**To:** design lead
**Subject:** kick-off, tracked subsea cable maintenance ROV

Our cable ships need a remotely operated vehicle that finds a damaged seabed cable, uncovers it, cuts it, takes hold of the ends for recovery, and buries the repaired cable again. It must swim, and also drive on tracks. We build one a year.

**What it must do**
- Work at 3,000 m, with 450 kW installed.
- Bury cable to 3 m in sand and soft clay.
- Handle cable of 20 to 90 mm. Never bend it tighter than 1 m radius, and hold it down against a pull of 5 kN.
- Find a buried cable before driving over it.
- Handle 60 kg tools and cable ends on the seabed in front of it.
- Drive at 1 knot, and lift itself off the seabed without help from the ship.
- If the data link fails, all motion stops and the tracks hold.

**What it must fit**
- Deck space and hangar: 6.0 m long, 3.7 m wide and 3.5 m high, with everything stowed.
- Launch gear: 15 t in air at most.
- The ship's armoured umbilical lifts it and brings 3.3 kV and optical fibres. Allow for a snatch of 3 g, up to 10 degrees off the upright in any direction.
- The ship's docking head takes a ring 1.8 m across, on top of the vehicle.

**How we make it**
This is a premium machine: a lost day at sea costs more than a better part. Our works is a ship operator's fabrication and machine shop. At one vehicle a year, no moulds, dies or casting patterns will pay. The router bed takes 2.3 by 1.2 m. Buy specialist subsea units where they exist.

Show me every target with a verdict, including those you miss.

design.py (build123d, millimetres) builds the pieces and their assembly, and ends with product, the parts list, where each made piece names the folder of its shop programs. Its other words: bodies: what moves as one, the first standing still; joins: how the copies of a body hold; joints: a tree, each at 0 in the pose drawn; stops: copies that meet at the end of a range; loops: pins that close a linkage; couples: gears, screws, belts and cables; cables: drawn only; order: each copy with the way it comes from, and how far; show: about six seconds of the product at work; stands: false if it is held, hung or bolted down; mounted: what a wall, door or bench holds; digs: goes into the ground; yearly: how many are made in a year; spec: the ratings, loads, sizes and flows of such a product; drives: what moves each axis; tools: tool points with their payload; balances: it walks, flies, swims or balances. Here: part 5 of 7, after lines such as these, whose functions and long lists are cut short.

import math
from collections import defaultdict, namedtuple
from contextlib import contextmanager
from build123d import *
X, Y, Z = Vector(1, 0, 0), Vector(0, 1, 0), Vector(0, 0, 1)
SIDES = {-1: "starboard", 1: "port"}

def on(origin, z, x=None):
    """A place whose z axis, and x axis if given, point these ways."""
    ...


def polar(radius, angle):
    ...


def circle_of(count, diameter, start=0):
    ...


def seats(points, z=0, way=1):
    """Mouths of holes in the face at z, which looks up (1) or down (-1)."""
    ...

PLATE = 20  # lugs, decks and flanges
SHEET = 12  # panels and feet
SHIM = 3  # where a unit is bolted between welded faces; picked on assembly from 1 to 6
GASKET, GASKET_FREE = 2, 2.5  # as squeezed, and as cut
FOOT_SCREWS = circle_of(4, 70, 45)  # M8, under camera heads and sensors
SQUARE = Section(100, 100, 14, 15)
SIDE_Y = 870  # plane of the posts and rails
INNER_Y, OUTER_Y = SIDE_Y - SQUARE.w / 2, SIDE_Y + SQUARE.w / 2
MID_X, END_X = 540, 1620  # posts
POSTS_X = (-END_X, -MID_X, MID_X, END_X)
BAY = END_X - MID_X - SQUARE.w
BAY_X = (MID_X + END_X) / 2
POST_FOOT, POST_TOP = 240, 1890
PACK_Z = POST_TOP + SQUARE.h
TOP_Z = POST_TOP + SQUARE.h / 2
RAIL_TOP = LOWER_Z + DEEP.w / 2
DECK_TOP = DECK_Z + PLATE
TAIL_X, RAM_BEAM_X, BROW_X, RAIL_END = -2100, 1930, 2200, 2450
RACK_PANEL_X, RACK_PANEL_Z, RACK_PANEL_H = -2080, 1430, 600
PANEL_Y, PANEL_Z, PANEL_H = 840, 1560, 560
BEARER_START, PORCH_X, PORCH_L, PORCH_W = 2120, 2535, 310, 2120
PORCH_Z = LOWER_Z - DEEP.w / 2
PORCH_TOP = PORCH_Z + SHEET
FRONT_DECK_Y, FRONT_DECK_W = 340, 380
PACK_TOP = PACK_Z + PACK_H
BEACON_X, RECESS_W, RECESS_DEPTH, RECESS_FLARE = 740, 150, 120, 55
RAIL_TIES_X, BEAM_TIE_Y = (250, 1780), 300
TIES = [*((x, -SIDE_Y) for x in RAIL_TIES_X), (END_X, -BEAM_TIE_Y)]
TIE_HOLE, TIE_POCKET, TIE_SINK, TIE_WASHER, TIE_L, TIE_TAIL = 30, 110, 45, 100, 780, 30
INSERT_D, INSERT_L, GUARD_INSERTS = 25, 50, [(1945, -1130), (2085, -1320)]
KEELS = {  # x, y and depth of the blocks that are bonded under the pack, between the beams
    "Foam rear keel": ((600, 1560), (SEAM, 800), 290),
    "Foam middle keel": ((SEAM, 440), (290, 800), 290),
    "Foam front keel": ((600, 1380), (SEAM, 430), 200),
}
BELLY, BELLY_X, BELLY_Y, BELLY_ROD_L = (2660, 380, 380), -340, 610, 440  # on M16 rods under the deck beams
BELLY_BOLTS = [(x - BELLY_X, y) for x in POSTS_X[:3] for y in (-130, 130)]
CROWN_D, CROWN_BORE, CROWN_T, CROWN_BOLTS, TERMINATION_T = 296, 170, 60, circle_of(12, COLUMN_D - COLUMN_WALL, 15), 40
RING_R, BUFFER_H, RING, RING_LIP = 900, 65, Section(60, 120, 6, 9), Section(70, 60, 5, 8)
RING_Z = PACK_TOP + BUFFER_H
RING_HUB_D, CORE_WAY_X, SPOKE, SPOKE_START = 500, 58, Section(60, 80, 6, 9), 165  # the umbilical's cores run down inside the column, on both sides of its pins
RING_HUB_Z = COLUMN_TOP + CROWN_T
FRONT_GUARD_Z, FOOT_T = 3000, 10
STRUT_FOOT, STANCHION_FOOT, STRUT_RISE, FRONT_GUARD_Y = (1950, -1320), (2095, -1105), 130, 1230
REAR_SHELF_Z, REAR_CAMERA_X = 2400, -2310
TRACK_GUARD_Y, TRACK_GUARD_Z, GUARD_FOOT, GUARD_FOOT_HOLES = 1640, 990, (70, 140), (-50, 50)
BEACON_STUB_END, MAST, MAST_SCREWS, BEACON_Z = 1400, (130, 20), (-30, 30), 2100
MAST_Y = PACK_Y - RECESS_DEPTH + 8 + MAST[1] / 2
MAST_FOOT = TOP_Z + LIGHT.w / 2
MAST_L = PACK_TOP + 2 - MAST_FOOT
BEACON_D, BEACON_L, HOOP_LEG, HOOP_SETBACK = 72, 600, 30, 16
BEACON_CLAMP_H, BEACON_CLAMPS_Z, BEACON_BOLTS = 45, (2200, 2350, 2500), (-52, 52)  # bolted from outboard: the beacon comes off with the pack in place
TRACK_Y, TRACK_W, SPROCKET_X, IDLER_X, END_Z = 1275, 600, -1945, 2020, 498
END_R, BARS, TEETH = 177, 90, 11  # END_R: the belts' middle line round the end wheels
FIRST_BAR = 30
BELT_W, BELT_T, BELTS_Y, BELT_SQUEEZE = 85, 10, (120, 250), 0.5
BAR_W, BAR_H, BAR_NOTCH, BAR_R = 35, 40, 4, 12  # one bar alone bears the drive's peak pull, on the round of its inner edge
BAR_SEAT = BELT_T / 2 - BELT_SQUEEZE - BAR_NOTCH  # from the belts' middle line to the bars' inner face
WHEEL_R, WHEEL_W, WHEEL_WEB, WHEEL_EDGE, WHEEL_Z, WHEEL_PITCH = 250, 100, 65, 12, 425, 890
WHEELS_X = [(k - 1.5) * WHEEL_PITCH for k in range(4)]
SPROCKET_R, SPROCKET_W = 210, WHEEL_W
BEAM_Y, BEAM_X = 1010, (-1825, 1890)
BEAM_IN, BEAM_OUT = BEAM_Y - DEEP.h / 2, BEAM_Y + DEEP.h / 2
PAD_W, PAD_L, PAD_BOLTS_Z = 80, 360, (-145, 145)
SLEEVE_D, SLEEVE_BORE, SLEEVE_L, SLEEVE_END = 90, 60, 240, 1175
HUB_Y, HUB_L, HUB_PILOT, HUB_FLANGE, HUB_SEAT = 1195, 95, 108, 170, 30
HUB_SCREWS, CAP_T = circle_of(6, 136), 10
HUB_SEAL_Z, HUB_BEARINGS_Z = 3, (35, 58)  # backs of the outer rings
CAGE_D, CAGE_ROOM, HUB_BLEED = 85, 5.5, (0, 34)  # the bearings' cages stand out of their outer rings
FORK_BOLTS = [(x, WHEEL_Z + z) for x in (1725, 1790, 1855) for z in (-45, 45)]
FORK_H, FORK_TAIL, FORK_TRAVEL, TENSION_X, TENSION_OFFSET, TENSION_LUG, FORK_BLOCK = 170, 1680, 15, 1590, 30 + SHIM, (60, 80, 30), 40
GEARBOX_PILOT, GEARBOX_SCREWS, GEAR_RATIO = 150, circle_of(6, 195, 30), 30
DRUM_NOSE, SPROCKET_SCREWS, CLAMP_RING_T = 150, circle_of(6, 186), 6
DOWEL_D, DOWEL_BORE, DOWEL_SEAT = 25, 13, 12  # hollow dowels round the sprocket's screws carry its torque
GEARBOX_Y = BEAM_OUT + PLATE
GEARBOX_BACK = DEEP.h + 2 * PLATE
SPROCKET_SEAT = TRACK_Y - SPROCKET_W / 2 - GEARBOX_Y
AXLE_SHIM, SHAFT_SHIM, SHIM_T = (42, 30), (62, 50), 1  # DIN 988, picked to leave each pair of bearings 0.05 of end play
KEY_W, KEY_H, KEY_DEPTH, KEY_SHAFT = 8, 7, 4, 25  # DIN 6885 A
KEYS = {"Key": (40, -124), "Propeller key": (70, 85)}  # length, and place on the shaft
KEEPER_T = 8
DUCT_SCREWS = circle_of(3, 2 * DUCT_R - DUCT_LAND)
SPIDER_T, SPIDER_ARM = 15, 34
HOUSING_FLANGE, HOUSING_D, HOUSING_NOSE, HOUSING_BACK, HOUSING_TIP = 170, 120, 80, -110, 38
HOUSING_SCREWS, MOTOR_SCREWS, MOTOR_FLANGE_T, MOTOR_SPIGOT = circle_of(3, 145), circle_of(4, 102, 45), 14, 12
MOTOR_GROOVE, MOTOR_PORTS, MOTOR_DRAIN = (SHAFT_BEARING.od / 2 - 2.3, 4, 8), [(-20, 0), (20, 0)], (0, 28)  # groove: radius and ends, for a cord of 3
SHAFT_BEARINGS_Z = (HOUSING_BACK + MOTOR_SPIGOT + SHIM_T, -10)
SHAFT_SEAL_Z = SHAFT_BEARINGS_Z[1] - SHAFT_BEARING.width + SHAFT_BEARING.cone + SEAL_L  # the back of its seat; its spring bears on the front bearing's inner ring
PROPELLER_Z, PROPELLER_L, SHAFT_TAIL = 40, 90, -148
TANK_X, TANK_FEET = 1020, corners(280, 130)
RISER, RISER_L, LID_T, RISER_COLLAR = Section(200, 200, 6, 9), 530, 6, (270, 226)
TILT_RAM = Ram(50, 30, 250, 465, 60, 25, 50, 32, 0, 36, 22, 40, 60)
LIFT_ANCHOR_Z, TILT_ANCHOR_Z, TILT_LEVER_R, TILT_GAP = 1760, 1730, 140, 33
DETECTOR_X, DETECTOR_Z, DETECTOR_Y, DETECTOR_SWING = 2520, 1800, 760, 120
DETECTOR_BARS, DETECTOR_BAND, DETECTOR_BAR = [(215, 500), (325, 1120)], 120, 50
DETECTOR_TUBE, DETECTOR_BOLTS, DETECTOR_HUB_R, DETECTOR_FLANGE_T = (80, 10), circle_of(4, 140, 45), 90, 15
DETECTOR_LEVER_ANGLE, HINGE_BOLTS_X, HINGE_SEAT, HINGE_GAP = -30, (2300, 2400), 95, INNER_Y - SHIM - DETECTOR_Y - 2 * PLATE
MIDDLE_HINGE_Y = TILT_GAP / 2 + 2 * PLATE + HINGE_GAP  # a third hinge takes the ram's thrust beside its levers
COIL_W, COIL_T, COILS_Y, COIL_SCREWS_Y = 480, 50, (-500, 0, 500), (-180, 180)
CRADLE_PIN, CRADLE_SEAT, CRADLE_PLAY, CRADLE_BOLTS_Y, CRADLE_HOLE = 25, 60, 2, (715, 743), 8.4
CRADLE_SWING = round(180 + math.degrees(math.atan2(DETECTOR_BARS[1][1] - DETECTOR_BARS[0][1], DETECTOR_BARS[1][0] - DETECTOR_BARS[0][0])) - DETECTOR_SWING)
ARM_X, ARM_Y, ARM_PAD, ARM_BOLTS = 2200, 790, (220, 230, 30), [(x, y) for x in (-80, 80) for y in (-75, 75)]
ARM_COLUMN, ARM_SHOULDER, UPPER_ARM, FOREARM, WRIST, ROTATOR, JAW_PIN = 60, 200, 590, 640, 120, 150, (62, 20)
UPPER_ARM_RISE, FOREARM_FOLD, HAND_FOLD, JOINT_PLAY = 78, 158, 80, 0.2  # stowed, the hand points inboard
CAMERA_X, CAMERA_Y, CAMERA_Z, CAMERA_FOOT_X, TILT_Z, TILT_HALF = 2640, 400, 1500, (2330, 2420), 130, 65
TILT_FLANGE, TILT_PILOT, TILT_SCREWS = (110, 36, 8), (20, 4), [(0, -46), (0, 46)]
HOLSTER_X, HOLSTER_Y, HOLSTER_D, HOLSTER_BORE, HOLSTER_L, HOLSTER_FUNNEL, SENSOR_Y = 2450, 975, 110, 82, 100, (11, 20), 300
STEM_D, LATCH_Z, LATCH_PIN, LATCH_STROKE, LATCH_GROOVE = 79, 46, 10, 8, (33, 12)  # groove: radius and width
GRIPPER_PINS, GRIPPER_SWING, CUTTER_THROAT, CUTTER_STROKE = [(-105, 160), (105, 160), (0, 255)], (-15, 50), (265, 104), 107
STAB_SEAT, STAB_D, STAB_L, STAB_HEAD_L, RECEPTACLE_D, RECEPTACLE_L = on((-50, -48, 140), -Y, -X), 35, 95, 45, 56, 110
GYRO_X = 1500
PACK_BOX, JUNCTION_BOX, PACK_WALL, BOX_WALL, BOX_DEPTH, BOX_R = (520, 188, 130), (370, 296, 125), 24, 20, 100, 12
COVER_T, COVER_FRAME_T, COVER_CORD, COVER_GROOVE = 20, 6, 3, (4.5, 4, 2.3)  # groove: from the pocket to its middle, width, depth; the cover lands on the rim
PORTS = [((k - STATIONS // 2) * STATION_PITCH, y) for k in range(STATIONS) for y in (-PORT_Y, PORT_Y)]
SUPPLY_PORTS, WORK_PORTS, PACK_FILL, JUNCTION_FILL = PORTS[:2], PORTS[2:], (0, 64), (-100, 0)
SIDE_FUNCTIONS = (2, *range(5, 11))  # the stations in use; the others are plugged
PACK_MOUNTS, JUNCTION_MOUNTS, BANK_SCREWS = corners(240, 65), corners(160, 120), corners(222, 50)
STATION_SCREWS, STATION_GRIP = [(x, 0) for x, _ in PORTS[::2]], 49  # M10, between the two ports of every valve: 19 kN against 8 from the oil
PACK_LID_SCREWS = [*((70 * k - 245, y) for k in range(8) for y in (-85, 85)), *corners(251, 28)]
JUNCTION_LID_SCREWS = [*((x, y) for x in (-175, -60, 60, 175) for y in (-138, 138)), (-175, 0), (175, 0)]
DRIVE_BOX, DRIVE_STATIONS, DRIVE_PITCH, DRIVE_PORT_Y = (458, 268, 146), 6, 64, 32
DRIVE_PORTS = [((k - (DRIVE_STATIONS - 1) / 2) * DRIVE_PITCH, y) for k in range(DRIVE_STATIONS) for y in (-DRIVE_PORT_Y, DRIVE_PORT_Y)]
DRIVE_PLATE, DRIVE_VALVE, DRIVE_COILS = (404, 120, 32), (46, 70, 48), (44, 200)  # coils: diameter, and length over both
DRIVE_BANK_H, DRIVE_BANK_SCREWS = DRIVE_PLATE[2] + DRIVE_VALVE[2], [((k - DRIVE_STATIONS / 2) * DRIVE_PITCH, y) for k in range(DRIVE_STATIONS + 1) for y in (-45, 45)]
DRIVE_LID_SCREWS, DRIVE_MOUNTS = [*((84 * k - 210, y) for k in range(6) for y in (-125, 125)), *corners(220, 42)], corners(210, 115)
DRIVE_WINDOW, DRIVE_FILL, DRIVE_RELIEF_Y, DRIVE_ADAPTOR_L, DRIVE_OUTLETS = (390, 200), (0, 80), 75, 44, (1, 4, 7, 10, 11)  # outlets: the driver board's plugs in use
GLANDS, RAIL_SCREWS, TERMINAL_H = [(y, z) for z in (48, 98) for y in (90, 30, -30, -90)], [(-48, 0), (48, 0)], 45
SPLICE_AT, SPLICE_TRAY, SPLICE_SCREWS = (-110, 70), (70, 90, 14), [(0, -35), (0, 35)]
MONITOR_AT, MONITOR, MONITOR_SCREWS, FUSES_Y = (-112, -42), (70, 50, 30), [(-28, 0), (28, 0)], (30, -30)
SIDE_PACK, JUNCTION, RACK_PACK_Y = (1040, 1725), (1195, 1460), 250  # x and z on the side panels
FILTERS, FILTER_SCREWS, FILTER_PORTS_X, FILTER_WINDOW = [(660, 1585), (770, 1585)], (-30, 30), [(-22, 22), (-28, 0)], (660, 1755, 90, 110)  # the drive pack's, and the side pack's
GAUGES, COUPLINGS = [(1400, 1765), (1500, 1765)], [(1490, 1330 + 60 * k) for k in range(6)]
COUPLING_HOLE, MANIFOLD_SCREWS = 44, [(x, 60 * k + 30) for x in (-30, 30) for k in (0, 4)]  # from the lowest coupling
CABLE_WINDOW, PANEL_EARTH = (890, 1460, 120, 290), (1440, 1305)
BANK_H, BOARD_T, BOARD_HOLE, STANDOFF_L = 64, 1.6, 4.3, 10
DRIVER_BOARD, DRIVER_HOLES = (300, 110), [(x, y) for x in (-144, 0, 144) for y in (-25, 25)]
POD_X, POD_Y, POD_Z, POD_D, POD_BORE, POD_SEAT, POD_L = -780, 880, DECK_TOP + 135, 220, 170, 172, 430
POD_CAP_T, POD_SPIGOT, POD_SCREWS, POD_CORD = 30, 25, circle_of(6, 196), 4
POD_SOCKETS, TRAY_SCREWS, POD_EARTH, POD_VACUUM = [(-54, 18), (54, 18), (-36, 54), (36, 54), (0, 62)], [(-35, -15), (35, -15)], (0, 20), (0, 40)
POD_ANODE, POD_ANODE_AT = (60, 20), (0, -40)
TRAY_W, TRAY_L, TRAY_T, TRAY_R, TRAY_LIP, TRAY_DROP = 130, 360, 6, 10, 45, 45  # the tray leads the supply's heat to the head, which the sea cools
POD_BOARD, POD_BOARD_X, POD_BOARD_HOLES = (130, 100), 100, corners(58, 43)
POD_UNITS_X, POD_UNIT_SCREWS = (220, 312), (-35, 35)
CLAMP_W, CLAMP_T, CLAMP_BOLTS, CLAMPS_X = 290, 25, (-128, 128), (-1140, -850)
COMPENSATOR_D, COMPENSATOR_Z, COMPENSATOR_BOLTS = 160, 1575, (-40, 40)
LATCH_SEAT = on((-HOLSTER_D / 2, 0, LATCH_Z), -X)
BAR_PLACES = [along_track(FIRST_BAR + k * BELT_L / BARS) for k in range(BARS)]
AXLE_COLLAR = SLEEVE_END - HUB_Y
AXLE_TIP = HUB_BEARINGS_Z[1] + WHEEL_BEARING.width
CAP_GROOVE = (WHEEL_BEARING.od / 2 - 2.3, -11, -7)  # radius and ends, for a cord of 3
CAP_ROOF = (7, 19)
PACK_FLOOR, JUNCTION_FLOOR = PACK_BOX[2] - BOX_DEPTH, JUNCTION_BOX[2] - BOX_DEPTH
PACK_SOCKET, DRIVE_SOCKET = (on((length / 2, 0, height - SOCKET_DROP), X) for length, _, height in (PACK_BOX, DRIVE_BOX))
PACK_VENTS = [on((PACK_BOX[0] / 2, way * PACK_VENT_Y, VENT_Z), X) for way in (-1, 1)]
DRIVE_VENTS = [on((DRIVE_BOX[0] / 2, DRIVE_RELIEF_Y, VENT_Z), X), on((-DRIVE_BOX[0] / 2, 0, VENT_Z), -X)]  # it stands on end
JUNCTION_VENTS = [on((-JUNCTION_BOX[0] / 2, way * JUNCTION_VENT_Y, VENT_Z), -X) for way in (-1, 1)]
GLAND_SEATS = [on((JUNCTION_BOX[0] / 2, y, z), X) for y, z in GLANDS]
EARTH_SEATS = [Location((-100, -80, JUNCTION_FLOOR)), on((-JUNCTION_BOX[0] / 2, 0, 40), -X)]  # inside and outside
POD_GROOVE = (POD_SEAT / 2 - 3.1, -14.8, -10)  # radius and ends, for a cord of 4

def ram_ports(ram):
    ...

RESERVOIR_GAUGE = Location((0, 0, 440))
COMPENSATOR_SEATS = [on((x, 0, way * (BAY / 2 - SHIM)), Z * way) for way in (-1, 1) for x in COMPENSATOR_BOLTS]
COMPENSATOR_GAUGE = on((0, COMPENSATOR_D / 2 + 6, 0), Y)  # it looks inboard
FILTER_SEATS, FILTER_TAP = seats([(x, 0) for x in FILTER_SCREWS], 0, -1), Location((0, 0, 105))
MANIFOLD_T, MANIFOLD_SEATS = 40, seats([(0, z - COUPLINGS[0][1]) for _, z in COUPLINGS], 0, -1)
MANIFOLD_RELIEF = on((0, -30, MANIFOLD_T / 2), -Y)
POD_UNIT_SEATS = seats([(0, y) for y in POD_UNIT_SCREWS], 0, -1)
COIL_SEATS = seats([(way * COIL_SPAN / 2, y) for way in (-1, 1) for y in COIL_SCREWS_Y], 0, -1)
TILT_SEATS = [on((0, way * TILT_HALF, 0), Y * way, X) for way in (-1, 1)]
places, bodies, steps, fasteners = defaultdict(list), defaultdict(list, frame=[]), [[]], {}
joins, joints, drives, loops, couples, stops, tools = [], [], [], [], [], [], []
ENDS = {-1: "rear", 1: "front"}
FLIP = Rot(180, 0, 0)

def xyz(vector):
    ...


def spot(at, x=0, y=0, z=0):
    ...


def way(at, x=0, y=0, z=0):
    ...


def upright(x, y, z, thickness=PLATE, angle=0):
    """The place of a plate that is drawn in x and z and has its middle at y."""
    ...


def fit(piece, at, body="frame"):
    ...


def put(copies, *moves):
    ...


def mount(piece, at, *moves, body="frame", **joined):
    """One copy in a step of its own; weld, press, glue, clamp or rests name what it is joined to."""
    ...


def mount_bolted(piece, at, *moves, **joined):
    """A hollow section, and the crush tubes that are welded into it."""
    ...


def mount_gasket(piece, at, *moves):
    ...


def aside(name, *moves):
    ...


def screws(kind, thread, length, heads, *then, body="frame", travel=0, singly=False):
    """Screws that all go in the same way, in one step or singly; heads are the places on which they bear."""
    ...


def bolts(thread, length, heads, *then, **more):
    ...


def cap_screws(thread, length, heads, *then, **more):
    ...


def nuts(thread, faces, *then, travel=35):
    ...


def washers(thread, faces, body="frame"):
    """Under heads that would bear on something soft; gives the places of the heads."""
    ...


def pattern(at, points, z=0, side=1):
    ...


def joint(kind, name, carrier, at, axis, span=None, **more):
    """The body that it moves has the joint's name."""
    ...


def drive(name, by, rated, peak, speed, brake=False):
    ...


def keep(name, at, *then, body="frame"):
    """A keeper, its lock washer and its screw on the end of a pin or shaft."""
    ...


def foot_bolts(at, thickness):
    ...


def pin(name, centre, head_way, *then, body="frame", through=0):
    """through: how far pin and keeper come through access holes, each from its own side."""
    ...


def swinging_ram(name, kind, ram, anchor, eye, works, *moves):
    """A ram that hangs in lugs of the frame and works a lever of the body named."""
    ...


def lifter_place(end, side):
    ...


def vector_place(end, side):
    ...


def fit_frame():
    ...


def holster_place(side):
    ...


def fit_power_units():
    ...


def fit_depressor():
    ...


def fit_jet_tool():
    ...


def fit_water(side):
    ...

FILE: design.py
def fit_board(piece, at, points):
    """A board on standoffs that stand at z = 0."""
    up = way(at, z=1)
    put([fit("Standoff", seat) for seat in pattern(at, points)], up * 60)
    mount(piece, at * Pos(0, 0, STANDOFF_L), up * 60)
    cap_screws(4, 8, pattern(at, points, STANDOFF_L + BOARD_T), travel=60)


def from_below(at, vents):
    return sorted((at * vent for vent in vents), key=lambda seat: seat.position.Z)


def fit_vents(at, vents, upper):
    for piece, seat in zip(("Water probe", upper), from_below(at, vents)):
        mount(piece, seat, way(seat, z=35))


def fit_side_pack(side):
    at, out = panel_place(side, *SIDE_PACK), Y * side
    used = [port for station in SIDE_FUNCTIONS for port in PORTS[2 * station:2 * station + 2]]
    with aside(f"{SIDES[side]} side pack", out * 250):
        mount("Valve housing", at)
        mount("Valve bank", at * Pos(0, 0, PACK_FLOOR), out * 120)
        cap_screws(8, 25, pattern(at, BANK_SCREWS, PACK_FLOOR + 10), travel=120)
        cap_screws(10, 65, pattern(at, STATION_SCREWS, PACK_FLOOR + STATION_GRIP), travel=120)
        fit_board("Driver board", at * Pos(0, 0, PACK_FLOOR + BANK_H), DRIVER_HOLES)
        mount("Bulkhead socket", at * PACK_SOCKET, X * 30)
        fit_vents(at, PACK_VENTS, "Relief valve")
        for piece, points in (("Supply adaptor", SUPPLY_PORTS), ("Port plug", [port for port in WORK_PORTS if port not in used]), ("Hose adaptor", [*used, PACK_FILL])):
            put([fit(piece, seat) for seat in pattern(at, points, 0, -1)], -out * 20)
        rim = at * Pos(0, 0, PACK_BOX[2])
        for piece, z in (("Cover O-ring", -COVER_GROOVE[2] / 2), ("Valve cover", 0), ("Cover frame", COVER_T)):
            mount(piece, rim * Pos(0, 0, z), out * 30)
        cap_screws(6, 40, pattern(rim, PACK_LID_SCREWS, COVER_T + COVER_FRAME_T))
    bolts(10, 25, pattern(at, PACK_MOUNTS, -SHEET, -1), travel=150, singly=True)


def fit_drive_pack(side):
    at = rack_place(side)
    with aside(f"{SIDES[side]} drive pack", -X * 400):
        mount("Drive housing", at)
        mount("Drive bank", at * Pos(0, 0, PACK_FLOOR), -X * 130)
        cap_screws(10, 50, pattern(at, DRIVE_BANK_SCREWS, PACK_FLOOR + DRIVE_PLATE[2]), travel=140)
        fit_board("Driver board", at * Pos(0, 0, PACK_FLOOR + DRIVE_BANK_H), DRIVER_HOLES)
        mount("Bulkhead socket", at * DRIVE_SOCKET, Z * 30)
        fit_vents(at, DRIVE_VENTS, "Relief valve")
        for piece, points in (("Main adaptor", DRIVE_PORTS[:2]), ("Motor adaptor", DRIVE_PORTS[2:]), ("Hose adaptor", [DRIVE_FILL])):
            put([fit(piece, seat) for seat in pattern(at, points, 0, -1)], X * 20)
        rim = at * Pos(0, 0, DRIVE_BOX[2])
        mount("Drive O-ring", rim * Pos(0, 0, -COVER_GROOVE[2] / 2), -X * 30)
        mount("Drive lid", rim, -X * 30)
        cap_screws(6, 25, pattern(rim, DRIVE_LID_SCREWS, SHEET))
    bolts(10, 25, pattern(at, DRIVE_MOUNTS, -SHEET, -1), travel=150, singly=True)


def panel_place(side, x, z, heading=X):
    return on((x, side * (PANEL_Y + SHEET), z), Y * side, heading)


def rack_place(side):
    return on((RACK_PANEL_X - SHEET, side * RACK_PACK_Y, RACK_PANEL_Z), -X, Z)


def manifold_place(side):
    return on((COUPLINGS[0][0], side * PANEL_Y, COUPLINGS[0][1]), Y * -side, X * side)


GLAND_PIECES = {-1: ["Penetrator"] * 8, 1: [*["Penetrator"] * 3, "Gland plug", *["Fibre penetrator"] * 3, "Signal penetrator"]}  # 3.3 kV to starboard; 230 V and fibres to port


def fit_panel(side):
    out, at = Y * side, panel_place(side, *JUNCTION, -X)
    fit_side_pack(side)
    fit_drive_pack(side)
    with aside(f"{SIDES[side]} junction box", out * 250):
        mount("Junction box", at)
        mount("Fuse rail" if side > 0 else "Terminal rail", at * Pos(0, 0, JUNCTION_FLOOR), out * 120)
        cap_screws(6, 16, pattern(at, RAIL_SCREWS, JUNCTION_FLOOR + 6), travel=120)
        if side > 0:
            tray_at = at * Pos(*SPLICE_AT, JUNCTION_FLOOR)
            mount("Splice tray", tray_at, out * 120)
            cap_screws(6, 25, pattern(tray_at, SPLICE_SCREWS, SPLICE_TRAY[2]), travel=120)
            monitor_at = at * Pos(*MONITOR_AT, JUNCTION_FLOOR)
            mount("Insulation monitor", monitor_at, out * 120)
            cap_screws(6, 16, pattern(monitor_at, MONITOR_SCREWS, 6), travel=120)
        for piece, seat in zip(GLAND_PIECES[side], GLAND_SEATS):
            mount(piece, at * seat, -X * 30)
        fit_vents(at, JUNCTION_VENTS, "Port plug")
        mount("Hose adaptor", pattern(at, [JUNCTION_FILL], 0, -1)[0], -out * 30)
        for seat in EARTH_SEATS:
            mount("Earth stud", at * seat, way(at * seat, z=120))
        rim = at * Pos(0, 0, JUNCTION_BOX[2])
        mount_gasket("Junction gasket", rim, out * 30)
        mount("Junction lid", rim * Pos(0, 0, GASKET), out * 30)
        cap_screws(6, 25, washers(6, pattern(rim, JUNCTION_LID_SCREWS, GASKET + SHEET)))
    bolts(10, 25, pattern(at, JUNCTION_MOUNTS, -SHEET, -1), travel=150, singly=True)
    for (x, z), tapping in zip(FILTERS, ("Oil transducer", "Port plug")):
        at = panel_place(side, x, z, X * -side)
        mount("Oil filter", at, out * 200)
        mount(tapping, at * FILTER_TAP, out * 30)
        bolts(10, 25, [at * seat * Pos(0, 0, SHEET) for seat in FILTER_SEATS], travel=150, singly=True)
    put([fit(piece, panel_place(side, *centre)) for piece, centre in zip(("Gauge", "Low gauge"), GAUGES)], out * 100)
    mount("Earth stud", panel_place(side, *PANEL_EARTH), out * 100)
    at = manifold_place(side)
    with aside(f"{SIDES[side]} fill manifold", -out * 100, Z * 800):
        mount("Fill manifold", at)
        mount("Relief valve", at * MANIFOLD_RELIEF, -Z * 30)
        put([fit("Fill coupling", at * seat) for seat in MANIFOLD_SEATS], out * 30)
    bolts(8, 25, pattern(at, MANIFOLD_SCREWS, -SHEET, -1), travel=80)


def pod_place(side):
    return on((POD_X, side * POD_Y, POD_Z), X, Y)


def tray_place(side):
    return on(spot(pod_place(side), 0, -TRAY_DROP, -POD_SPIGOT), Z, -X)


def fit_pod(side):
    out, head_at, tray_at = Y * side, pod_place(side), tray_place(side)
    cap_at = head_at * Pos(0, 0, -POD_L) * FLIP
    ring_z = sum(POD_GROOVE[1:]) / 2
    for x in CLAMPS_X:
        mount("Pod clamp", on((x - CLAMP_T / 2, side * POD_Y, POD_Z), X, -Y), out * 400)
    with aside(f"{SIDES[side]} pod", Z * 140, out * 400):
        mount("Pod head", head_at)
        mount("Pod O-ring", head_at * Pos(0, 0, ring_z), -X * 30)
        *copper, fibre = pattern(head_at, POD_SOCKETS, POD_CAP_T)
        put([*(fit("Bulkhead socket", seat) for seat in copper), fit("Fibre socket", fibre)], X * 30)
        mount("Earth stud", pattern(head_at, [POD_EARTH], -POD_SPIGOT, -1)[0], -X * 30)
        mount("Pod tray", tray_at, -X * 30)
        cap_screws(6, 16, pattern(head_at, TRAY_SCREWS, -POD_SPIGOT - TRAY_T, -1))
        fit_board("Pod board", tray_at * Pos(POD_BOARD_X, 0, TRAY_T), POD_BOARD_HOLES)
        for piece, x in zip(("Pod supply", "Multiplexer"), POD_UNITS_X):
            mount(piece, tray_at * Pos(x, 0, TRAY_T), Z * 150)
            cap_screws(4, 12, [tray_at * Pos(x, 0, 0) * seat for seat in POD_UNIT_SEATS])
        mount("Pod tube", head_at * Pos(0, 0, -POD_L), -X * (POD_L + 10))
        with aside(f"{SIDES[side]} pod cap", -X * 40):
            mount("Pod cap", cap_at)
            mount("Pod O-ring", cap_at * Pos(0, 0, ring_z), X * 30)
            mount("Port plug", cap_at * Pos(*POD_VACUUM, POD_CAP_T), -X * 30)
        for at in (head_at, cap_at):
            cap_screws(8, 45, pattern(at, POD_SCREWS, POD_CAP_T))
            mount("Pod anode", at * Pos(*POD_ANODE_AT, POD_CAP_T), way(at, z=50))
            bolts(8, 35, pattern(at, [POD_ANODE_AT], POD_CAP_T + POD_ANODE[1]))
    for x in CLAMPS_X:
        at = on((x - CLAMP_T / 2, side * POD_Y, POD_Z), X, Y)
        mount("Pod clamp", at, Z * 120, out * 400)
        bolts(12, 290, washers(12, [Pos(spot(at, y, POD_Z - DECK_TOP, CLAMP_T / 2)) for y in CLAMP_BOLTS]))


def compensator_place(side):
    return on((-BAY_X, side * SIDE_Y, COMPENSATOR_Z), X * side, Z)


def fit_tanks(side):
    at = Pos(GYRO_X, side * FRONT_DECK_Y, DECK_TOP)
    mount("Gyro" if side < 0 else "Depth sensor", at, Z * 50, -X * 200)
    foot_bolts(at, PLATE)
    at = Pos(TANK_X, side * FRONT_DECK_Y, DECK_TOP)
    mount("Reservoir" if side < 0 else "Transformer", at, Z * 1100)
    bolts(16, 45, pattern(at, TANK_FEET, -PLATE, -1))
    if side < 0:
        mount("Level sensor", at * RESERVOIR_GAUGE, Z * 30)
    at = compensator_place(side)
    with aside(f"{SIDES[side]} compensator", Y * side * 300):
        mount("Compensator", at)
        mount("Level sensor", at * COMPENSATOR_GAUGE, Y * -side * 30)
    for pair in (COMPENSATOR_SEATS[:2], COMPENSATOR_SEATS[2:]):
        mount("Compensator shim", on(at.position + way(at * pair[0], z=BAY / 2 - SHIM), way(at * pair[0], z=1), Z), Y * side * 300)
        bolts(20, 130, [at * seat * Pos(0, 0, SHIM + SQUARE.w) for seat in pair])


def fit_bearing(kind, at, move, seat, inner_body, outer_body):
    """The ring that turns is pressed on its seat; the other one slides on, and is held endwise."""
    cup, cone = put([fit(f"{kind} bearing outer ring", at, outer_body), fit(f"{kind} bearing inner ring", at, inner_body)], move)
    joins.append([cone if outer_body == "frame" else cup, seat, "press"])


def fit_piston_motor(at, body):
    with aside(f"{body} motor", way(at, z=-60)):
        pair = put([fit("Piston motor case", at), fit("Piston motor rotor", at, body)])
        mount("Motor O-ring", at * Pos(0, 0, sum(MOTOR_GROOVE[1:]) / 2), way(at, z=20))
    cap_screws(8, 30, pattern(at, MOTOR_SCREWS, -MOTOR_FLANGE_T, -1), travel=170)
    return pair


def fit_thruster(name, at):
    ahead = way(at, z=1)
    keys = {key: at * on((KEY_SHAFT / 2 - KEY_DEPTH, 0, z), X, Z) for key, (_, z) in KEYS.items()}
    with aside(f"{name} cartridge", ahead * 270):
        housing = mount("Thruster housing", at)
        seat, head = put([fit("Seal seat", at * Pos(0, 0, SHAFT_SEAL_Z)), fit("Shaft seal", at * Pos(0, 0, SHAFT_SEAL_Z), name)], ahead * -150)
        with aside(f"{name} shaft", ahead * -250):
            shaft = mount("Thruster shaft", at, body=name)
            fit_bearing("Shaft", at * Pos(0, 0, SHAFT_BEARINGS_Z[0]), ahead * -80, shaft, name, "frame")
            fit_bearing("Shaft", at * Pos(0, 0, SHAFT_BEARINGS_Z[1]) * FLIP, ahead * 150, shaft, name, "frame")
            mount("Key", keys["Key"], way(at, x=20), body=name)
        joins.extend([[seat, housing, "press"], [head, shaft, "press"]])
        mount("Propeller key", keys["Propeller key"], way(at, x=20), body=name)
        mount("Shaft shim", at * Pos(0, 0, HOUSING_BACK + MOTOR_SPIGOT), ahead * -60)
        motor = fit_piston_motor(at * Pos(0, 0, HOUSING_BACK), name)
    mount("Spider", at * Pos(0, 0, -SPIDER_T), ahead * 150)
    bolts(10, 55, pattern(at, HOUSING_SCREWS))
    mount("Propeller", at * Pos(0, 0, PROPELLER_Z), ahead * 110, body=name)
    keep("Small keeper", at * Pos(0, 0, PROPELLER_Z + PROPELLER_L), body=name)
    mount("Duct", at, ahead * 220)
    bolts(8, 40, pattern(at, DUCT_SCREWS, -SPIDER_T, -1))
    joint("hinge", name, "frame", at.position, ahead)
    drive(name, motor, 150, 180, 7800)  # 45 cm3 at 210 and 250 bar


def fit_hub(name, at):
    out = way(at, z=1)
    mount("Stub axle", at, out * 260)
    keep("Large keeper", at * Pos(0, 0, AXLE_COLLAR - SLEEVE_L) * FLIP)
    with aside(f"{name} hub", out * 120):
        hub = mount("Wheel hub", at, body=name)
        mount("Wheel seal", at * Pos(0, 0, HUB_SEAL_Z), out * 110, body=name, press=[hub])
        fit_bearing("Wheel", at * Pos(0, 0, HUB_BEARINGS_Z[0]) * FLIP, out * 100, hub, "frame", name)
        mount("Bearing spacer", at * Pos(0, 0, HUB_BEARINGS_Z[0]), out * 80, body=name)
        fit_bearing("Wheel", at * Pos(0, 0, HUB_BEARINGS_Z[1]), out * 50, hub, "frame", name)
    mount("Axle shim", at * Pos(0, 0, AXLE_TIP - SHIM_T), out * 30)
    keep("Keeper", at * Pos(0, 0, AXLE_TIP), out * 20)
    joint("hinge", name, "frame", at.position, Y)


def fit_wheel(name, piece, at):
    out = way(at, z=1)
    mount(piece, at * Pos(0, 0, HUB_SEAT), out * 400, body=name)
    with aside(f"{name} cap", out * 330):
        mount("Hub cap", at * Pos(0, 0, HUB_L), body=name)
        mount("Cap O-ring", at * Pos(0, 0, HUB_L + sum(CAP_GROOVE[1:]) / 2), out * -20, body=name)
        mount("Hub compensator", at * Pos(0, 0, HUB_L + CAP_ROOF[1]), out * 20, body=name)
        mount("Bleed plug", at * Pos(*HUB_BLEED, HUB_L + CAP_ROOF[1]), out * 20, body=name)
    bolts(12, 90, pattern(at, HUB_SCREWS, HUB_L + CAP_T), body=name, travel=380)


def gearbox_place(side, heading=X):
    return on((SPROCKET_X, side * GEARBOX_Y, END_Z), Y * side, heading)

def fit_track_beam(side):
    out = Y * side
    beam = mount_bolted("Track beam", on((BEAM_X[0], side * BEAM_Y, WHEEL_Z), X, Z * -side))
    for x in POSTS_X:
        mount("Track pad", on((x, side * (OUTER_Y + BEAM_IN) / 2, WHEEL_Z), Z, Y), -out * 50, weld=[beam])
    for x in WHEELS_X:
        mount("Axle sleeve", on((x, side * (SLEEVE_END - SLEEVE_L), WHEEL_Z), out), out * 150, weld=[beam])
    mount("Drive plate", upright(SPROCKET_X, side * (BEAM_OUT + PLATE / 2), END_Z), out * 50, weld=[beam])
    mount("Drive cheek", upright(SPROCKET_X, side * (BEAM_IN - PLATE / 2), END_Z), -out * 50, weld=[beam])
    lug_at = on((TENSION_X, side * BEAM_OUT, WHEEL_Z), X, out)
    mount("Tension lug", lug_at, out * 50, weld=[beam])
    with aside(f"{SIDES[side]} idler fork", X * 250):
        sleeve = mount("Idler sleeve", on((IDLER_X, side * (SLEEVE_END - SLEEVE_L), END_Z), out))
        for y in (BEAM_IN - SHIM - PLATE / 2, BEAM_OUT + SHIM + PLATE / 2):
            cheek = mount("Idler fork", upright(IDLER_X, side * y, END_Z), out * math.copysign(200, y - BEAM_Y), weld=[sleeve])
        mount("Fork block", lug_at * Pos(TENSION_OFFSET, 0, FORK_TAIL - TENSION_X), out * 50, weld=[cheek])
    put([fit("Fork shim", upright(0, side * y, 0, SHIM)) for y in (BEAM_IN - SHIM / 2, BEAM_OUT + SHIM / 2)], -Z * 200)
    bolts(20, 180, [on((x, side * (BEAM_OUT + SHIM + PLATE), z), out) for x, z in FORK_BOLTS])
    nuts(20, [on((x, side * (BEAM_IN - SHIM - PLATE), z), -out) for x, z in FORK_BOLTS])
    screws("Nut", 20, 0, [lug_at * Pos(TENSION_OFFSET, 0, TENSION_LUG[2]) * Rot(0, 0, 30)], travel=35)  # jams the screw
    bolts(20, 120, [lug_at * Pos(TENSION_OFFSET, 0, FORK_TAIL - TENSION_X - 120) * Rot(180, 0, 30)])  # sets the belts' tension


def fit_belts(side, half):
    """Two belts, and the plates that back them: the inboard half of a track (-1) or the outboard half (1)."""
    out, middle = Y * side, Pos(0, side * TRACK_Y, 0)
    bars = [middle * bar for bar in BAR_PLACES]
    put([fit("Track belt", middle * Pos(0, side * half * y, 0)) for y in BELTS_Y], out * 620)
    backs = [bar * on((0, 0, BELT_SQUEEZE - BELT_T / 2), -Z, out * half) for bar in bars]
    put([fit("Backing plate", at) for at in backs], out * 620)
    facing = defaultdict(list)
    for bar in bars:
        facing[tuple(xyz(way(bar, z=1)))].append(bar * Pos(0, 0, BAR_SEAT))
    for alike in facing.values():
        if half < 0:
            put([fit("Crossbar", bar) for bar in alike], way(alike[0], z=50))
        screws("Sunk screw", 8, 60, [bar * Pos(0, side * half * y, BAR_H) for bar in alike for y in BELTS_Y])


def fit_track(side):
    name, out = f"{SIDES[side]} track", Y * side
    hubs = {f"{SIDES[side]} wheel {k + 1}": on((x, side * HUB_Y, WHEEL_Z), out, X) for k, x in enumerate(WHEELS_X)}
    hubs[f"{SIDES[side]} idler"] = on((IDLER_X, side * HUB_Y, END_Z), out, X)
    at, drum_at = gearbox_place(side), gearbox_place(side, Z.rotate(Axis.Y, math.degrees(FIRST_BAR / END_R)))
    with aside(f"{name} module", out * 900):
        fit_track_beam(side)
        for wheel, hub_at in hubs.items():
            fit_hub(wheel, hub_at)
        _, drum, sun = put([fit("Gearbox spindle", at), fit("Gearbox drum", drum_at, name), fit("Gearbox sun", at, f"{name} rotor")], out * 200)
        cap_screws(12, 40, pattern(at, GEARBOX_SCREWS, -PLATE, -1), travel=170)
        motor = fit_piston_motor(at * Pos(0, 0, -GEARBOX_BACK), f"{name} rotor")
        fit_belts(side, -1)
        for wheel, hub_at in hubs.items():
            fit_wheel(wheel, "Idler" if "idler" in wheel else "Road wheel", hub_at)
        mount("Sprocket", drum_at * Pos(0, 0, SPROCKET_SEAT), out * 400, body=name)
        put([fit("Sprocket dowel", seat, name) for seat in pattern(drum_at, SPROCKET_SCREWS, SPROCKET_SEAT - DOWEL_SEAT)], out * 400)
        mount("Sprocket ring", drum_at * Pos(0, 0, SPROCKET_SEAT + SPROCKET_W), out * 350, body=name)
        bolts(12, 140, pattern(drum_at, SPROCKET_SCREWS, SPROCKET_SEAT + SPROCKET_W + CLAMP_RING_T), body=name, travel=380)
        fit_belts(side, 1)
    bolts(20, 130, [on((x, side * INNER_Y, WHEEL_Z + z), -out) for x in POSTS_X for z in PAD_BOLTS_Z])
    joint("hinge", name, "frame", at.position, Y)
    joint("hinge", f"{name} rotor", "frame", at.position, Y)
    couples.append({"follows": f"{name} rotor", "drive": name, "ratio": -GEAR_RATIO, "between": [sun, drum], "unit": True})
    drive(name, motor, 3000, 4000, 200, brake=True)
    for end in ENDS:
        feet = [on((end * x, side * y, z), out, X) for x, y, z in ((MID_X, OUTER_Y, TRACK_GUARD_Z), (WHEEL_PITCH, BEAM_OUT, WHEEL_Z))]
        with aside(f"{ENDS[end]} {name} guard", out * 750):
            guard = mount("Track guard" if end != side else "Track guard mirrored", Rot(0, 0, 0 if end > 0 else 180))
            for foot in feet:
                mount("Guard foot", foot, -out * 50, weld=[guard])
        bolts(10, 25, [head for foot in feet for head in pattern(foot, [(0, y) for y in GUARD_FOOT_HOLES], SHEET)], X * end * 70, singly=True)


def fit_hinge(name, side, y, *moves):
    """A plate whose outer face lies at y, and its bush."""
    hinge, out = Vector(DETECTOR_X, 0, DETECTOR_Z), Y * side
    with aside(f"{name} detector hinge", *moves):
        plate = mount("Hinge plate", upright(hinge.X, side * (y - PLATE / 2), hinge.Z))
        mount("Hinge bush", on(hinge + out * (y - PLATE), -out), -out * 50, press=[plate])


def fit_cradle(name, bars, rise, aft):
    """The coils tie the lower bar to the top one."""
    with aside(name, X * 200):
        put([fit("Detector bar", on(centre, Y, aft), name) for centre in bars])
        for y in COILS_Y:
            at = on((bars[0] + bars[1]) / 2 + aft * DETECTOR_BAR / 2 + Y * y, aft, rise)
            mount("Search coil", at, aft * 100, body=name)
            bolts(10, 70, washers(10, [at * seat * Pos(0, 0, DETECTOR_BAR) for seat in COIL_SEATS], name), body=name)


def fit_detector():
    name, cradle, hinge = "detector", "detector coils", Vector(DETECTOR_X, 0, DETECTOR_Z)
    bars = [hinge + Vector(x, 0, z) for x, z in DETECTOR_BARS]
    rise = (bars[1] - bars[0]).normalized()
    lever = polar(TILT_LEVER_R, DETECTOR_LEVER_ANGLE)
    anchor, eye = Vector(RAM_BEAM_X, 0, TILT_ANCHOR_Z), hinge + Vector(lever[0], 0, lever[1])
    girders = {side: upright(hinge.X, side * (DETECTOR_Y + PLATE / 2), hinge.Z) for side in SIDES}
    ends = {side: on(bars[1] + Y * side * (DETECTOR_Y + PLATE), Y * side, rise) for side in SIDES}
    with aside(name, X * 600):
        tube = mount("Detector tube", on(hinge - Y * (INNER_Y + 10), Y), body=name)
        for side in SIDES:
            mount("Tilt lever", upright(hinge.X, side * (TILT_GAP + PLATE) / 2, hinge.Z, angle=DETECTOR_LEVER_ANGLE), Y * side * 850, body=name, weld=[tube])
        fit_hinge("middle", 1, MIDDLE_HINGE_Y, Y * 850)
        for side in SIDES:
            mount("Detector flange", upright(hinge.X, side * (DETECTOR_Y - DETECTOR_FLANGE_T / 2), hinge.Z, DETECTOR_FLANGE_T), Y * side * 100, body=name, weld=[tube])
        mount("Detector side", girders[-1], -Y * 100, body=name)
        fit_cradle(cradle, bars, rise, rise.cross(Y))
        mount("Cradle pin", ends[-1], -Y * 100, body=cradle)
        with aside("port girder", Y * 100):
            mount("Detector side", girders[1], body=name)
            actuator = put([fit("Cradle actuator", on(ends[1].position, Y, X), name), fit("Cradle shaft", ends[1], cradle)], Y * 100)
            screws("Sunk screw", 8, 35, pattern(girders[1] * Pos(*DETECTOR_BARS[1]), FOOT_SCREWS, PLATE), body=name)
        for side in SIDES:
            out = Y * side
            bolts(10, 35, washers(10, pattern(on(hinge + out * (DETECTOR_Y + PLATE), out, X), DETECTOR_BOLTS), name), body=name)
            bolts(8, 65, [on(bars[1] + out * y + rise * DETECTOR_BAR / 2, rise, Y) for y in CRADLE_BOLTS_Y], body=cradle)
            screws("Lock nut", 8, 0, [on(bars[1] + out * y - rise * DETECTOR_BAR / 2, -rise, Y) for y in CRADLE_BOLTS_Y], body=cradle, travel=20, singly=True)
            fit_hinge(SIDES[side], side, INNER_Y - SHIM, out * 100)
    for side, y in ((-1, INNER_Y - SHIM), (1, INNER_Y - SHIM), (1, MIDDLE_HINGE_Y)):
        mount("Hinge shim", upright(0, side * (y + SHIM / 2), TOP_Z, SHIM), Z * 100)
        bolts(20, 130, [on((x, side * (y + SHIM + SQUARE.h), TOP_Z), Y * side) for x in HINGE_BOLTS_X])
    joint("hinge", name, "frame", hinge, Y, (0, DETECTOR_SWING))
    ram = swinging_ram(f"{name} ram", "Tilt ram", TILT_RAM, anchor, eye, name, -Z * 100, X * 900)
    pin("Tilt ram pin", anchor, -Y)
    pin("Tilt ram pin", eye, -Y, body=name)
    drive(name, ram, 1500, 2400, 10, brake=True)
    joint("hinge", cradle, name, bars[1], Y, (0, CRADLE_SWING))
    drive(cradle, actuator, 200, 250, 10, brake=True)


def arm_axes(side):
    """Each joint, the part that it moves, its place on the part before, axis, range, rated and peak torque, speed."""
    return [
        ("azimuth", "Arm turret", Location(), Z, (-120, 120), 1200, 1500, 35),
        ("shoulder", "Upper arm", Pos(0, 0, ARM_SHOULDER) * Rot(0, -UPPER_ARM_RISE, 0), -Y, (-30 - UPPER_ARM_RISE, 90 - UPPER_ARM_RISE), 1600, 2000, 30),
        ("elbow", "Forearm", Pos(UPPER_ARM, 0, 0) * Rot(0, FOREARM_FOLD, 0), -Y, (0, 200), 900, 1100, 40),
        ("wrist pitch", "Wrist link", Pos(FOREARM, 0, 0), -Y, (-90, 90), 450, 550, 60),
        ("wrist yaw", "Rotator", Pos(WRIST, 0, 0) * Rot(0, 0, -side * HAND_FOLD), Z, (side * HAND_FOLD - 90, side * HAND_FOLD + 90), 350, 430, 60),
        ("wrist roll", "Palm", Pos(ROTATOR, 0, 0), X, None, 170, 210, 120),
        ("jaw", "Finger", Location(), -Y, (0, 45), 400, 500, 45),
    ]


def fit_arm(side):
    at = base = Pos(ARM_X, side * ARM_Y, RAIL_TOP + ARM_PAD[2])
    parts, carrier = [fit("Arm base", at)], "frame"
    for axis_name, piece, offset, axis, span, *rating in arm_axes(side):
        name, at = f"{SIDES[side]} {axis_name}", at * offset
        parts.append(fit(piece, at, name))
        joint("hinge", name, carrier, spot(at, JAW_PIN[0], 0, JAW_PIN[1]) if piece == "Finger" else at.position, way(at, *axis), span)
        drive(name, parts[-2:], *rating, brake=True)
        carrier = name
    put(parts, Z * 60, X * 900)
    for (x, _), head in zip(ARM_BOLTS, pattern(base, ARM_BOLTS, PLATE)):
        bolts(12, 40, [head], X * math.copysign(100, x))
    tools.append({"on": parts[-2], "at": xyz(spot(at, 150)), "payload_kg": 60})


def fit_camera(name, at):
    pan, tilt, tilt_at = f"{name} pan", f"{name} tilt", at * Pos(0, 0, TILT_Z)
    parts = put([fit("Pan base", at), fit("Pan head", at, pan), fit("Tilt shaft", tilt_at, tilt)], Z * 50)
    foot_bolts(at, SHEET)
    for piece, seat in zip(("Camera", "Spot lamp"), TILT_SEATS):
        mount(piece, tilt_at * seat, way(tilt_at * seat, z=20), body=tilt)
        cap_screws(6, 20, pattern(tilt_at * seat, TILT_SCREWS, TILT_FLANGE[2]), body=tilt, travel=100)
    joint("hinge", pan, "frame", at.position, Z, (-90, 90))
    joint("hinge", tilt, pan, tilt_at.position, way(at, y=1), (-60, 60))
    drive(pan, parts[:2], 40, 50, 30, brake=True)
    drive(tilt, parts[1:], 40, 50, 30, brake=True)


def fit_beacon(side):
    out, axis = Y * side, Vector(BEACON_X, side * (MAST_Y + MAST[1] / 2 + BEACON_CLAMP_H), 0)
    inner, outer = ([on(axis + Z * (z - CLAMP_T / 2), Z, X * side * way) for z in BEACON_CLAMPS_Z] for way in (-1, 1))
    put([fit("Beacon clamp", at) for at in inner], out * 120)
    mount("Beacon", Pos(axis + Z * BEACON_Z), out * 120)
    for at in outer:
        mount("Beacon clamp", at, out * 80)
        bolts(10, 110, washers(10, [at * on((x, BEACON_CLAMP_H, CLAMP_T / 2), Y) for x in BEACON_BOLTS]))


def ram_slide(name, parts, at, stroke, rated, peak, speed):
    joint("slide", name, "frame", at.position, way(at, z=1), (0, stroke))
    stops.extend({"joint": name, "at": end, "between": parts[::-1]} for end in (0, stroke))
    drive(name, parts, rated, peak, speed)


def fit_cable_tool(side, porch):
    """The gripper stands in the starboard holster and the cutter in the port one, each behind a latch."""
    at, latch = holster_place(side), f"{SIDES[side]} tool latch"
    fixed, moving = ("Cable gripper", "Gripper jaw") if side < 0 else ("Cable cutter", "Cutter blade")
    name = moving.lower()
    parts = put([fit(fixed, at), fit(moving, at, name)], Z * 150)
    joins.append([parts[0], porch, "rests"])
    if side < 0:
        joint("hinge", name, "frame", spot(at, GRIPPER_PINS[1][0], 0, GRIPPER_PINS[1][1]), Y, GRIPPER_SWING)
        drive(name, parts, 1500, 2000, 20, brake=True)
        stab_at = at * STAB_SEAT
        stab = put([fit("Stab receptacle", stab_at), fit("Hot stab", stab_at, "hot stab")], way(stab_at, z=60))
        joint("slide", "hot stab", "frame", spot(stab_at, z=RECEPTACLE_L), way(stab_at, z=1), (0, STAB_L + 5), comes_out=True, holds_by=stab)
        stops.append({"joint": "hot stab", "at": 0, "between": stab[::-1]})
    else:
        ram_slide(name, parts, at, CUTTER_STROKE, 150_000, 170_000, 5)  # 56 bore at 690 bar, from its own intensifier
    at *= LATCH_SEAT
    ram_slide(latch, put([fit("Latch body", at), fit("Latch pin", at, latch)], way(at, z=25)), at, LATCH_STROKE, 3000, 4000, 20)


def fit_sensors(porch):
    fit_camera("rear camera", Pos(REAR_CAMERA_X, 0, REAR_SHELF_Z + SHEET) * Rot(0, 0, 180))
    for side in SIDES:
        fit_camera(f"{SIDES[side]} camera", Pos(CAMERA_X, side * CAMERA_Y, CAMERA_Z))
        at = on((PORCH_X, side * SENSOR_Y, PORCH_TOP if side < 0 else PORCH_Z), Z * -side)
        mount("Sonar" if side < 0 else "Altimeter", at, Z * -side * 50)
        foot_bolts(at, SHEET)
        fit_cable_tool(side, porch)
        for end, x in zip(ENDS, (TAIL_X, BROW_X)):
            mount("Floodlamp", on((x, side * BEAM_TIE_Y, POST_TOP), Z, X * end), X * end * 120)
            bolts(20, 120, [Pos(x, side * BEAM_TIE_Y, PACK_Z)])


def fit_pack_quarter(end, side):
    out, floor, hand = Y * side, Pos(0, 0, PACK_Z), " mirrored" * (side > 0)
    with aside(f"{ENDS[end]} {SIDES[side]} quarter", Z * 1100):
        core = mount("Foam core" + " mirrored" * (end == side), floor * Rot(0, 0, 0 if end > 0 else 180))
        if end > 0:
            mount("Foam beacon side" + hand, floor, out * 100, glue=[core])
            nose = mount("Foam nose" + hand, floor, out * 100, glue=[core])
            for x, y in GUARD_INSERTS:
                mount("Foam insert", Pos(x, -side * y, PACK_TOP), Z * 60, glue=[nose])
        else:
            mount("Foam side" + hand, floor, out * 100, glue=[core])
            corner = mount("Foam corner" + hand, floor, out * 100, glue=[core])
            mount("Foam horn" + hand, floor, -X * 100, glue=[core, corner])
        for piece in ("Foam middle keel", f"Foam {ENDS[end]} keel"):
            xs, ys, depth = KEELS[piece]
            mount(piece, floor * Pos(end * sum(xs) / 2, side * sum(ys) / 2, 0), -Z * 100, glue=[core])
    ties = [(end * x, -side * y) for x, y in TIES]
    put([fit("Tie washer", seat) for seat in seats(ties, PACK_TOP - TIE_SINK)], Z * 60)
    put([fit("Tie rod", seat) for seat in seats(ties, POST_TOP - TIE_TAIL + TIE_L)], Z * (TIE_L + 20))
    nuts(20, seats(ties, PACK_TOP - TIE_SINK + KEEPER_T), travel=60)
    nuts(20, seats(ties, POST_TOP, -1), X * end * 140)


def fit_belly(side):
    at = Pos(BELLY_X, side * BELLY_Y, RAIL_TOP)
    faces = pattern(at, BELLY_BOLTS, -BELLY[2], -1)
    put([fit("Belly rod", face * Pos(0, 0, TIE_TAIL)) for face in faces], -Z * 100)
    mount("Foam belly", at, -Z * 700)
    put([fit("Keeper", face) for face in faces], -Z * 50)
    nuts(16, [face * Pos(0, 0, KEEPER_T) for face in faces])


def fit_top():
    with aside("front guard", Z * 100):
        guard = mount("Front guard", Location())
        for side in SIDES:
            plate = mount("Guard plate", Pos(0, 0, PACK_TOP) if side < 0 else Pos(0, 0, PACK_TOP + FOOT_T) * FLIP, -Z * 50, weld=[guard])
            mount("Stanchion", Pos(STANCHION_FOOT[0], -side * STANCHION_FOOT[1], PACK_TOP + FOOT_T), Y * -side * 100, weld=[guard, plate])
    for side in SIDES:
        bolts(12, 35, seats([(x, -side * y) for x, y in GUARD_INSERTS], PACK_TOP + FOOT_T))
        at = on((BEACON_X, side * (MAST_Y - HOOP_SETBACK), MAST_FOOT + MAST_L), Z, X * side)
        with aside(f"{SIDES[side]} beacon hoop", Z * 100):
            base = mount("Hoop base", at)
            mount("Beacon hoop", at * Pos(0, 0, LID_T), Z * 50, weld=[base])
        bolts(8, 25, pattern(at, [(x, HOOP_SETBACK) for x in MAST_SCREWS], LID_T))
        fit_beacon(side)
    with aside("docking ring", Z * 300):
        ring = mount("Docking ring", Pos(0, 0, RING_Z))
        hub = mount("Ring hub", Pos(0, 0, RING_HUB_Z), Z * 150)
        for x, y in circle_of(4, 2 * SPOKE_START, 45):
            mount("Ring spoke", on((x, y, RING_HUB_Z + PLATE + SPOKE.w / 2), (x, y, 0), Z), Z * 150, weld=[hub, ring])
        mount("Ring lip", Pos(0, 0, RING_Z + RING.h), Z * 50, weld=[ring])
        mount("Ring buffer", Pos(0, 0, PACK_TOP), -Z * 50, glue=[ring])
    mount("Termination", Pos(0, 0, RING_HUB_Z + PLATE), Z * 200)
    bolts(20, 90, seats(CROWN_BOLTS, RING_HUB_Z + PLATE + TERMINATION_T))


def fit_vehicle():
    porch = fit_frame()
    fit_power_units()
    fit_depressor()
    fit_jet_tool()
    for side in SIDES:
        fit_pod(side)
        fit_water(side)
        fit_panel(side)
        fit_tanks(side)
        for end in ENDS:
            fit_thruster(f"{ENDS[end]} {SIDES[side]} vertical thruster", lifter_place(end, side))
            fit_thruster(f"{ENDS[end]} {SIDES[side]} horizontal thruster", vector_place(end, side))
        fit_track(side)
        fit_arm(side)
    fit_detector()
    fit_sensors(porch)
    for side in SIDES:
        fit_belly(side)
        for end in ENDS:
            fit_pack_quarter(end, side)
    fit_top()


fit_vehicle()

# Hoses and cables lie in the open along the frame
#
# Rails
#   3.3 kV 3-phase, four times  umbilical, power core, starboard junction box. Each motor (33 A) and the transformer (2 A) has three
#                               conductors of its own, and on the ship its own breaker, contactor, soft starter and insulation monitor
#   230 V, 40 A, unearthed      transformer, fused on both sides, port junction box. There each pod's branch (2.5 A) has a 6 A fuse in both poles,
#                               and an insulation monitor watches the whole rail; the console opens the transformer's contactor on its alarm
#   24 V, 20 A, twice           the supply in each pod, fused and switched on the pod board
#   six single-mode fibres      umbilical, splice tray in the port junction box, an oil-filled lead to each pod's fibre socket and multiplexer
#   earth                       a core in every power cable, a stud in each junction box and pod, and a strap from each box to the frame
#   250 bar, twice 250 l/min    one section of the oil pump for each side: by a filter each to its drive pack (DN25) and its side pack; back to the reservoir.
#                               A thruster takes 60 l/min at full speed, and a track 45. The 150 kW drive any six thrusters at full speed, or all eight
#                               at 1220 rpm. The motors' cases drain by DN8 and DN12 hoses: cold, the thrusters' seals of 12 bar see 1.2 bar
#   0.7 bar over the sea        the starboard compensator and manifold keep insulating oil in junction boxes, motors and transformer; the port
#                               ones keep hydraulic oil in the valve packs. Each manifold and each valve pack has a relief valve of 1 bar
# Loads
#   three motors, 33 A each                     a cable each from the starboard junction box; the sensors in their windings trip their own
#                                               contactors. A jet pump runs only under water, with its valve open
#   thrusters, tracks                           a pair of DN12 hoses each from an NG6 valve of a drive pack; its two coils (1 A) hang on
#                                               the pack's driver board, which has 24 V and RS-485 by the pack's cable
#   rams, water valves, cutter, gripper         likewise from an NG3 valve (0.25 A) of a side pack; the gripper's hoses end in its hot stab
#   and their latches
#   track brakes                                applied by springs, released by a hose from the shuttle valve in the track's motor
#   other brakes                                counterbalance and check valves in the valve banks
#   arms                                        supply and return hose; their own valves and resolvers by the front harness
#   lamps, camera heads, sonar, altimeter,      moulded harnesses from the pods, 24 V with video, Ethernet or RS-485 to the multiplexer;
#   gyro, depth sensor, search coils and        they take about 10 A of one supply, and its two valve packs 7 A at most
#   their actuator
#   positions of all rams, track speeds         a lead each, spliced into the pack's plug, to the driver board's inputs
#   water probes of all six boxes, levels of    a lead each to a pod's harness, with 24 V and RS-485 to the multiplexer. The console warns of water, of a falling
#   reservoir and compensators, oil pressure    level and of hot oil; it stops the oil pump on a low reservoir, and opens all contactors on water in a junction box
#   and temperature, insulation monitor
# Stop: the console's stop button opens the ship's contactors. It, or lost telemetry, also drops the relay on each pod board.
# The side pack and the drive pack both hang on that relay's outlet: all valves centre, and the track brakes close.

SUCTION_HOSE, MAIN_HOSE, SUPPLY_HOSE, MOTOR_HOSE, TRUNK_HOSE, DRAIN_HOSE, RAM_HOSE, FILL_HOSE = 90, 36, 22, 22, 20, 14, 12, 8  # outside diameters
EARTH, CORE, FIBRE, CLEAR_HOSE = "#7fae2a plastic", "#d8a028 rubber", "#d8c428 plastic", "#c8d8e0 plastic"
Port = namedtuple("Port", "body at way reach", defaults=[0])  # reach: to the first corner, if not five diameters
Station = namedtuple("Station", "body at way", defaults=[None])  # a corner that moves; with a way, the end of a loop that hangs free
cables = []


def port(at, point, heading, body="frame"):
    return Port(body, spot(at, *point), way(at, *heading))


def port_of(copy, point, heading):
    piece, number = copy.rsplit("-", 1)
    return port(places[piece][int(number) - 1], point, heading, next(body for body, members in bodies.items() if copy in members))


def line(d, start, via, end, finish="black rubber", widest=150):
    """Straights from corner to corner, joined by bends as wide as they allow."""
    first, last = (Station(tip.body, tip.at + tip.way * (tip.reach or 5 * d)) for tip in (start, end))
    stations = [Station(start.body, start.at), first, *(p if isinstance(p, Station) else Station("frame", Vector(p)) for p in via), last, Station(end.body, end.at)]
    turns = [here for before, here, after in zip(stations, stations[1:], stations[2:]) if (here.at - before.at).get_angle(after.at - here.at) > 1]
    stations = [stations[0], *turns, stations[-1]]
    legs = [b.at - a.at for a, b in zip(stations, stations[1:])]
    room = [leg.length * (0.9 if k in (0, len(legs) - 1) else 0.48) for k, leg in enumerate(legs)]
    through = [[start.body, xyz(start.at), xyz(start.way)]]
    for k, (body, corner, held) in enumerate(stations[1:-1]):
        reach, before, after = min(room[k], room[k + 1], widest), legs[k].normalized(), legs[k + 1].normalized()
        through += [[body, xyz(corner), xyz(held)]] if held is not None else [[body, xyz(corner - before * reach), xyz(before)], [body, xyz(corner + after * reach), xyz(after)]]
    cables.append({"d": d, "finish": finish, "through": [*through, [end.body, xyz(end.at), xyz(-end.way)]]})


def valve_ports(pack, station):
    return [port(pack, (x, y, -34), (0, 0, -1)) for x, y in PORTS[2 * station:2 * station + 2]]


def drive_ports(side, station):
    """The inboard one first."""
    return [port(rack_place(side), (x, y, -DRIVE_ADAPTOR_L), (0, 0, -1)) for x, y in DRIVE_PORTS[2 * station:2 * station + 2][::side]]


def side_by_side(d, starts, via, ends, apart, finish="black rubber"):
    for start, end, sign in zip(starts, ends, (-1, 1)):
        line(d, start, [Vector(p) + apart * sign * (d / 2 + 2) for p in via], end, finish)


def hoses(pack, station, via, ends, apart=Z, d=RAM_HOSE, finish="black rubber"):
    """The two hoses of one function of a side pack."""
    side_by_side(d, valve_ports(pack, station), via, ends, apart, finish)


def motor_hoses(side, station, via, at, tee, back, apart=Z):
    """A motor's two hoses from its drive pack, and its case drain from a tee by the corners of back."""
    *ends, drain = (port(at, (x, y, -181), (0, 0, -1)) for x, y in (*MOTOR_PORTS, MOTOR_DRAIN))
    side_by_side(MOTOR_HOSE, drive_ports(side, station), via, ends, apart)
    line(DRAIN_HOSE, tee, back, drain)


def drain_tee(end, side):
    return Port("frame", Vector(1250, side * 560, 1600) if end > 0 else Vector(-1700, side * 520, 1540), X * end)


def cylinder_ports(copy, ram):
    return [port_of(copy, (x, 0, ram.tube / 2 + 8), (0, 0, 1)) for x in ram_ports(ram)]
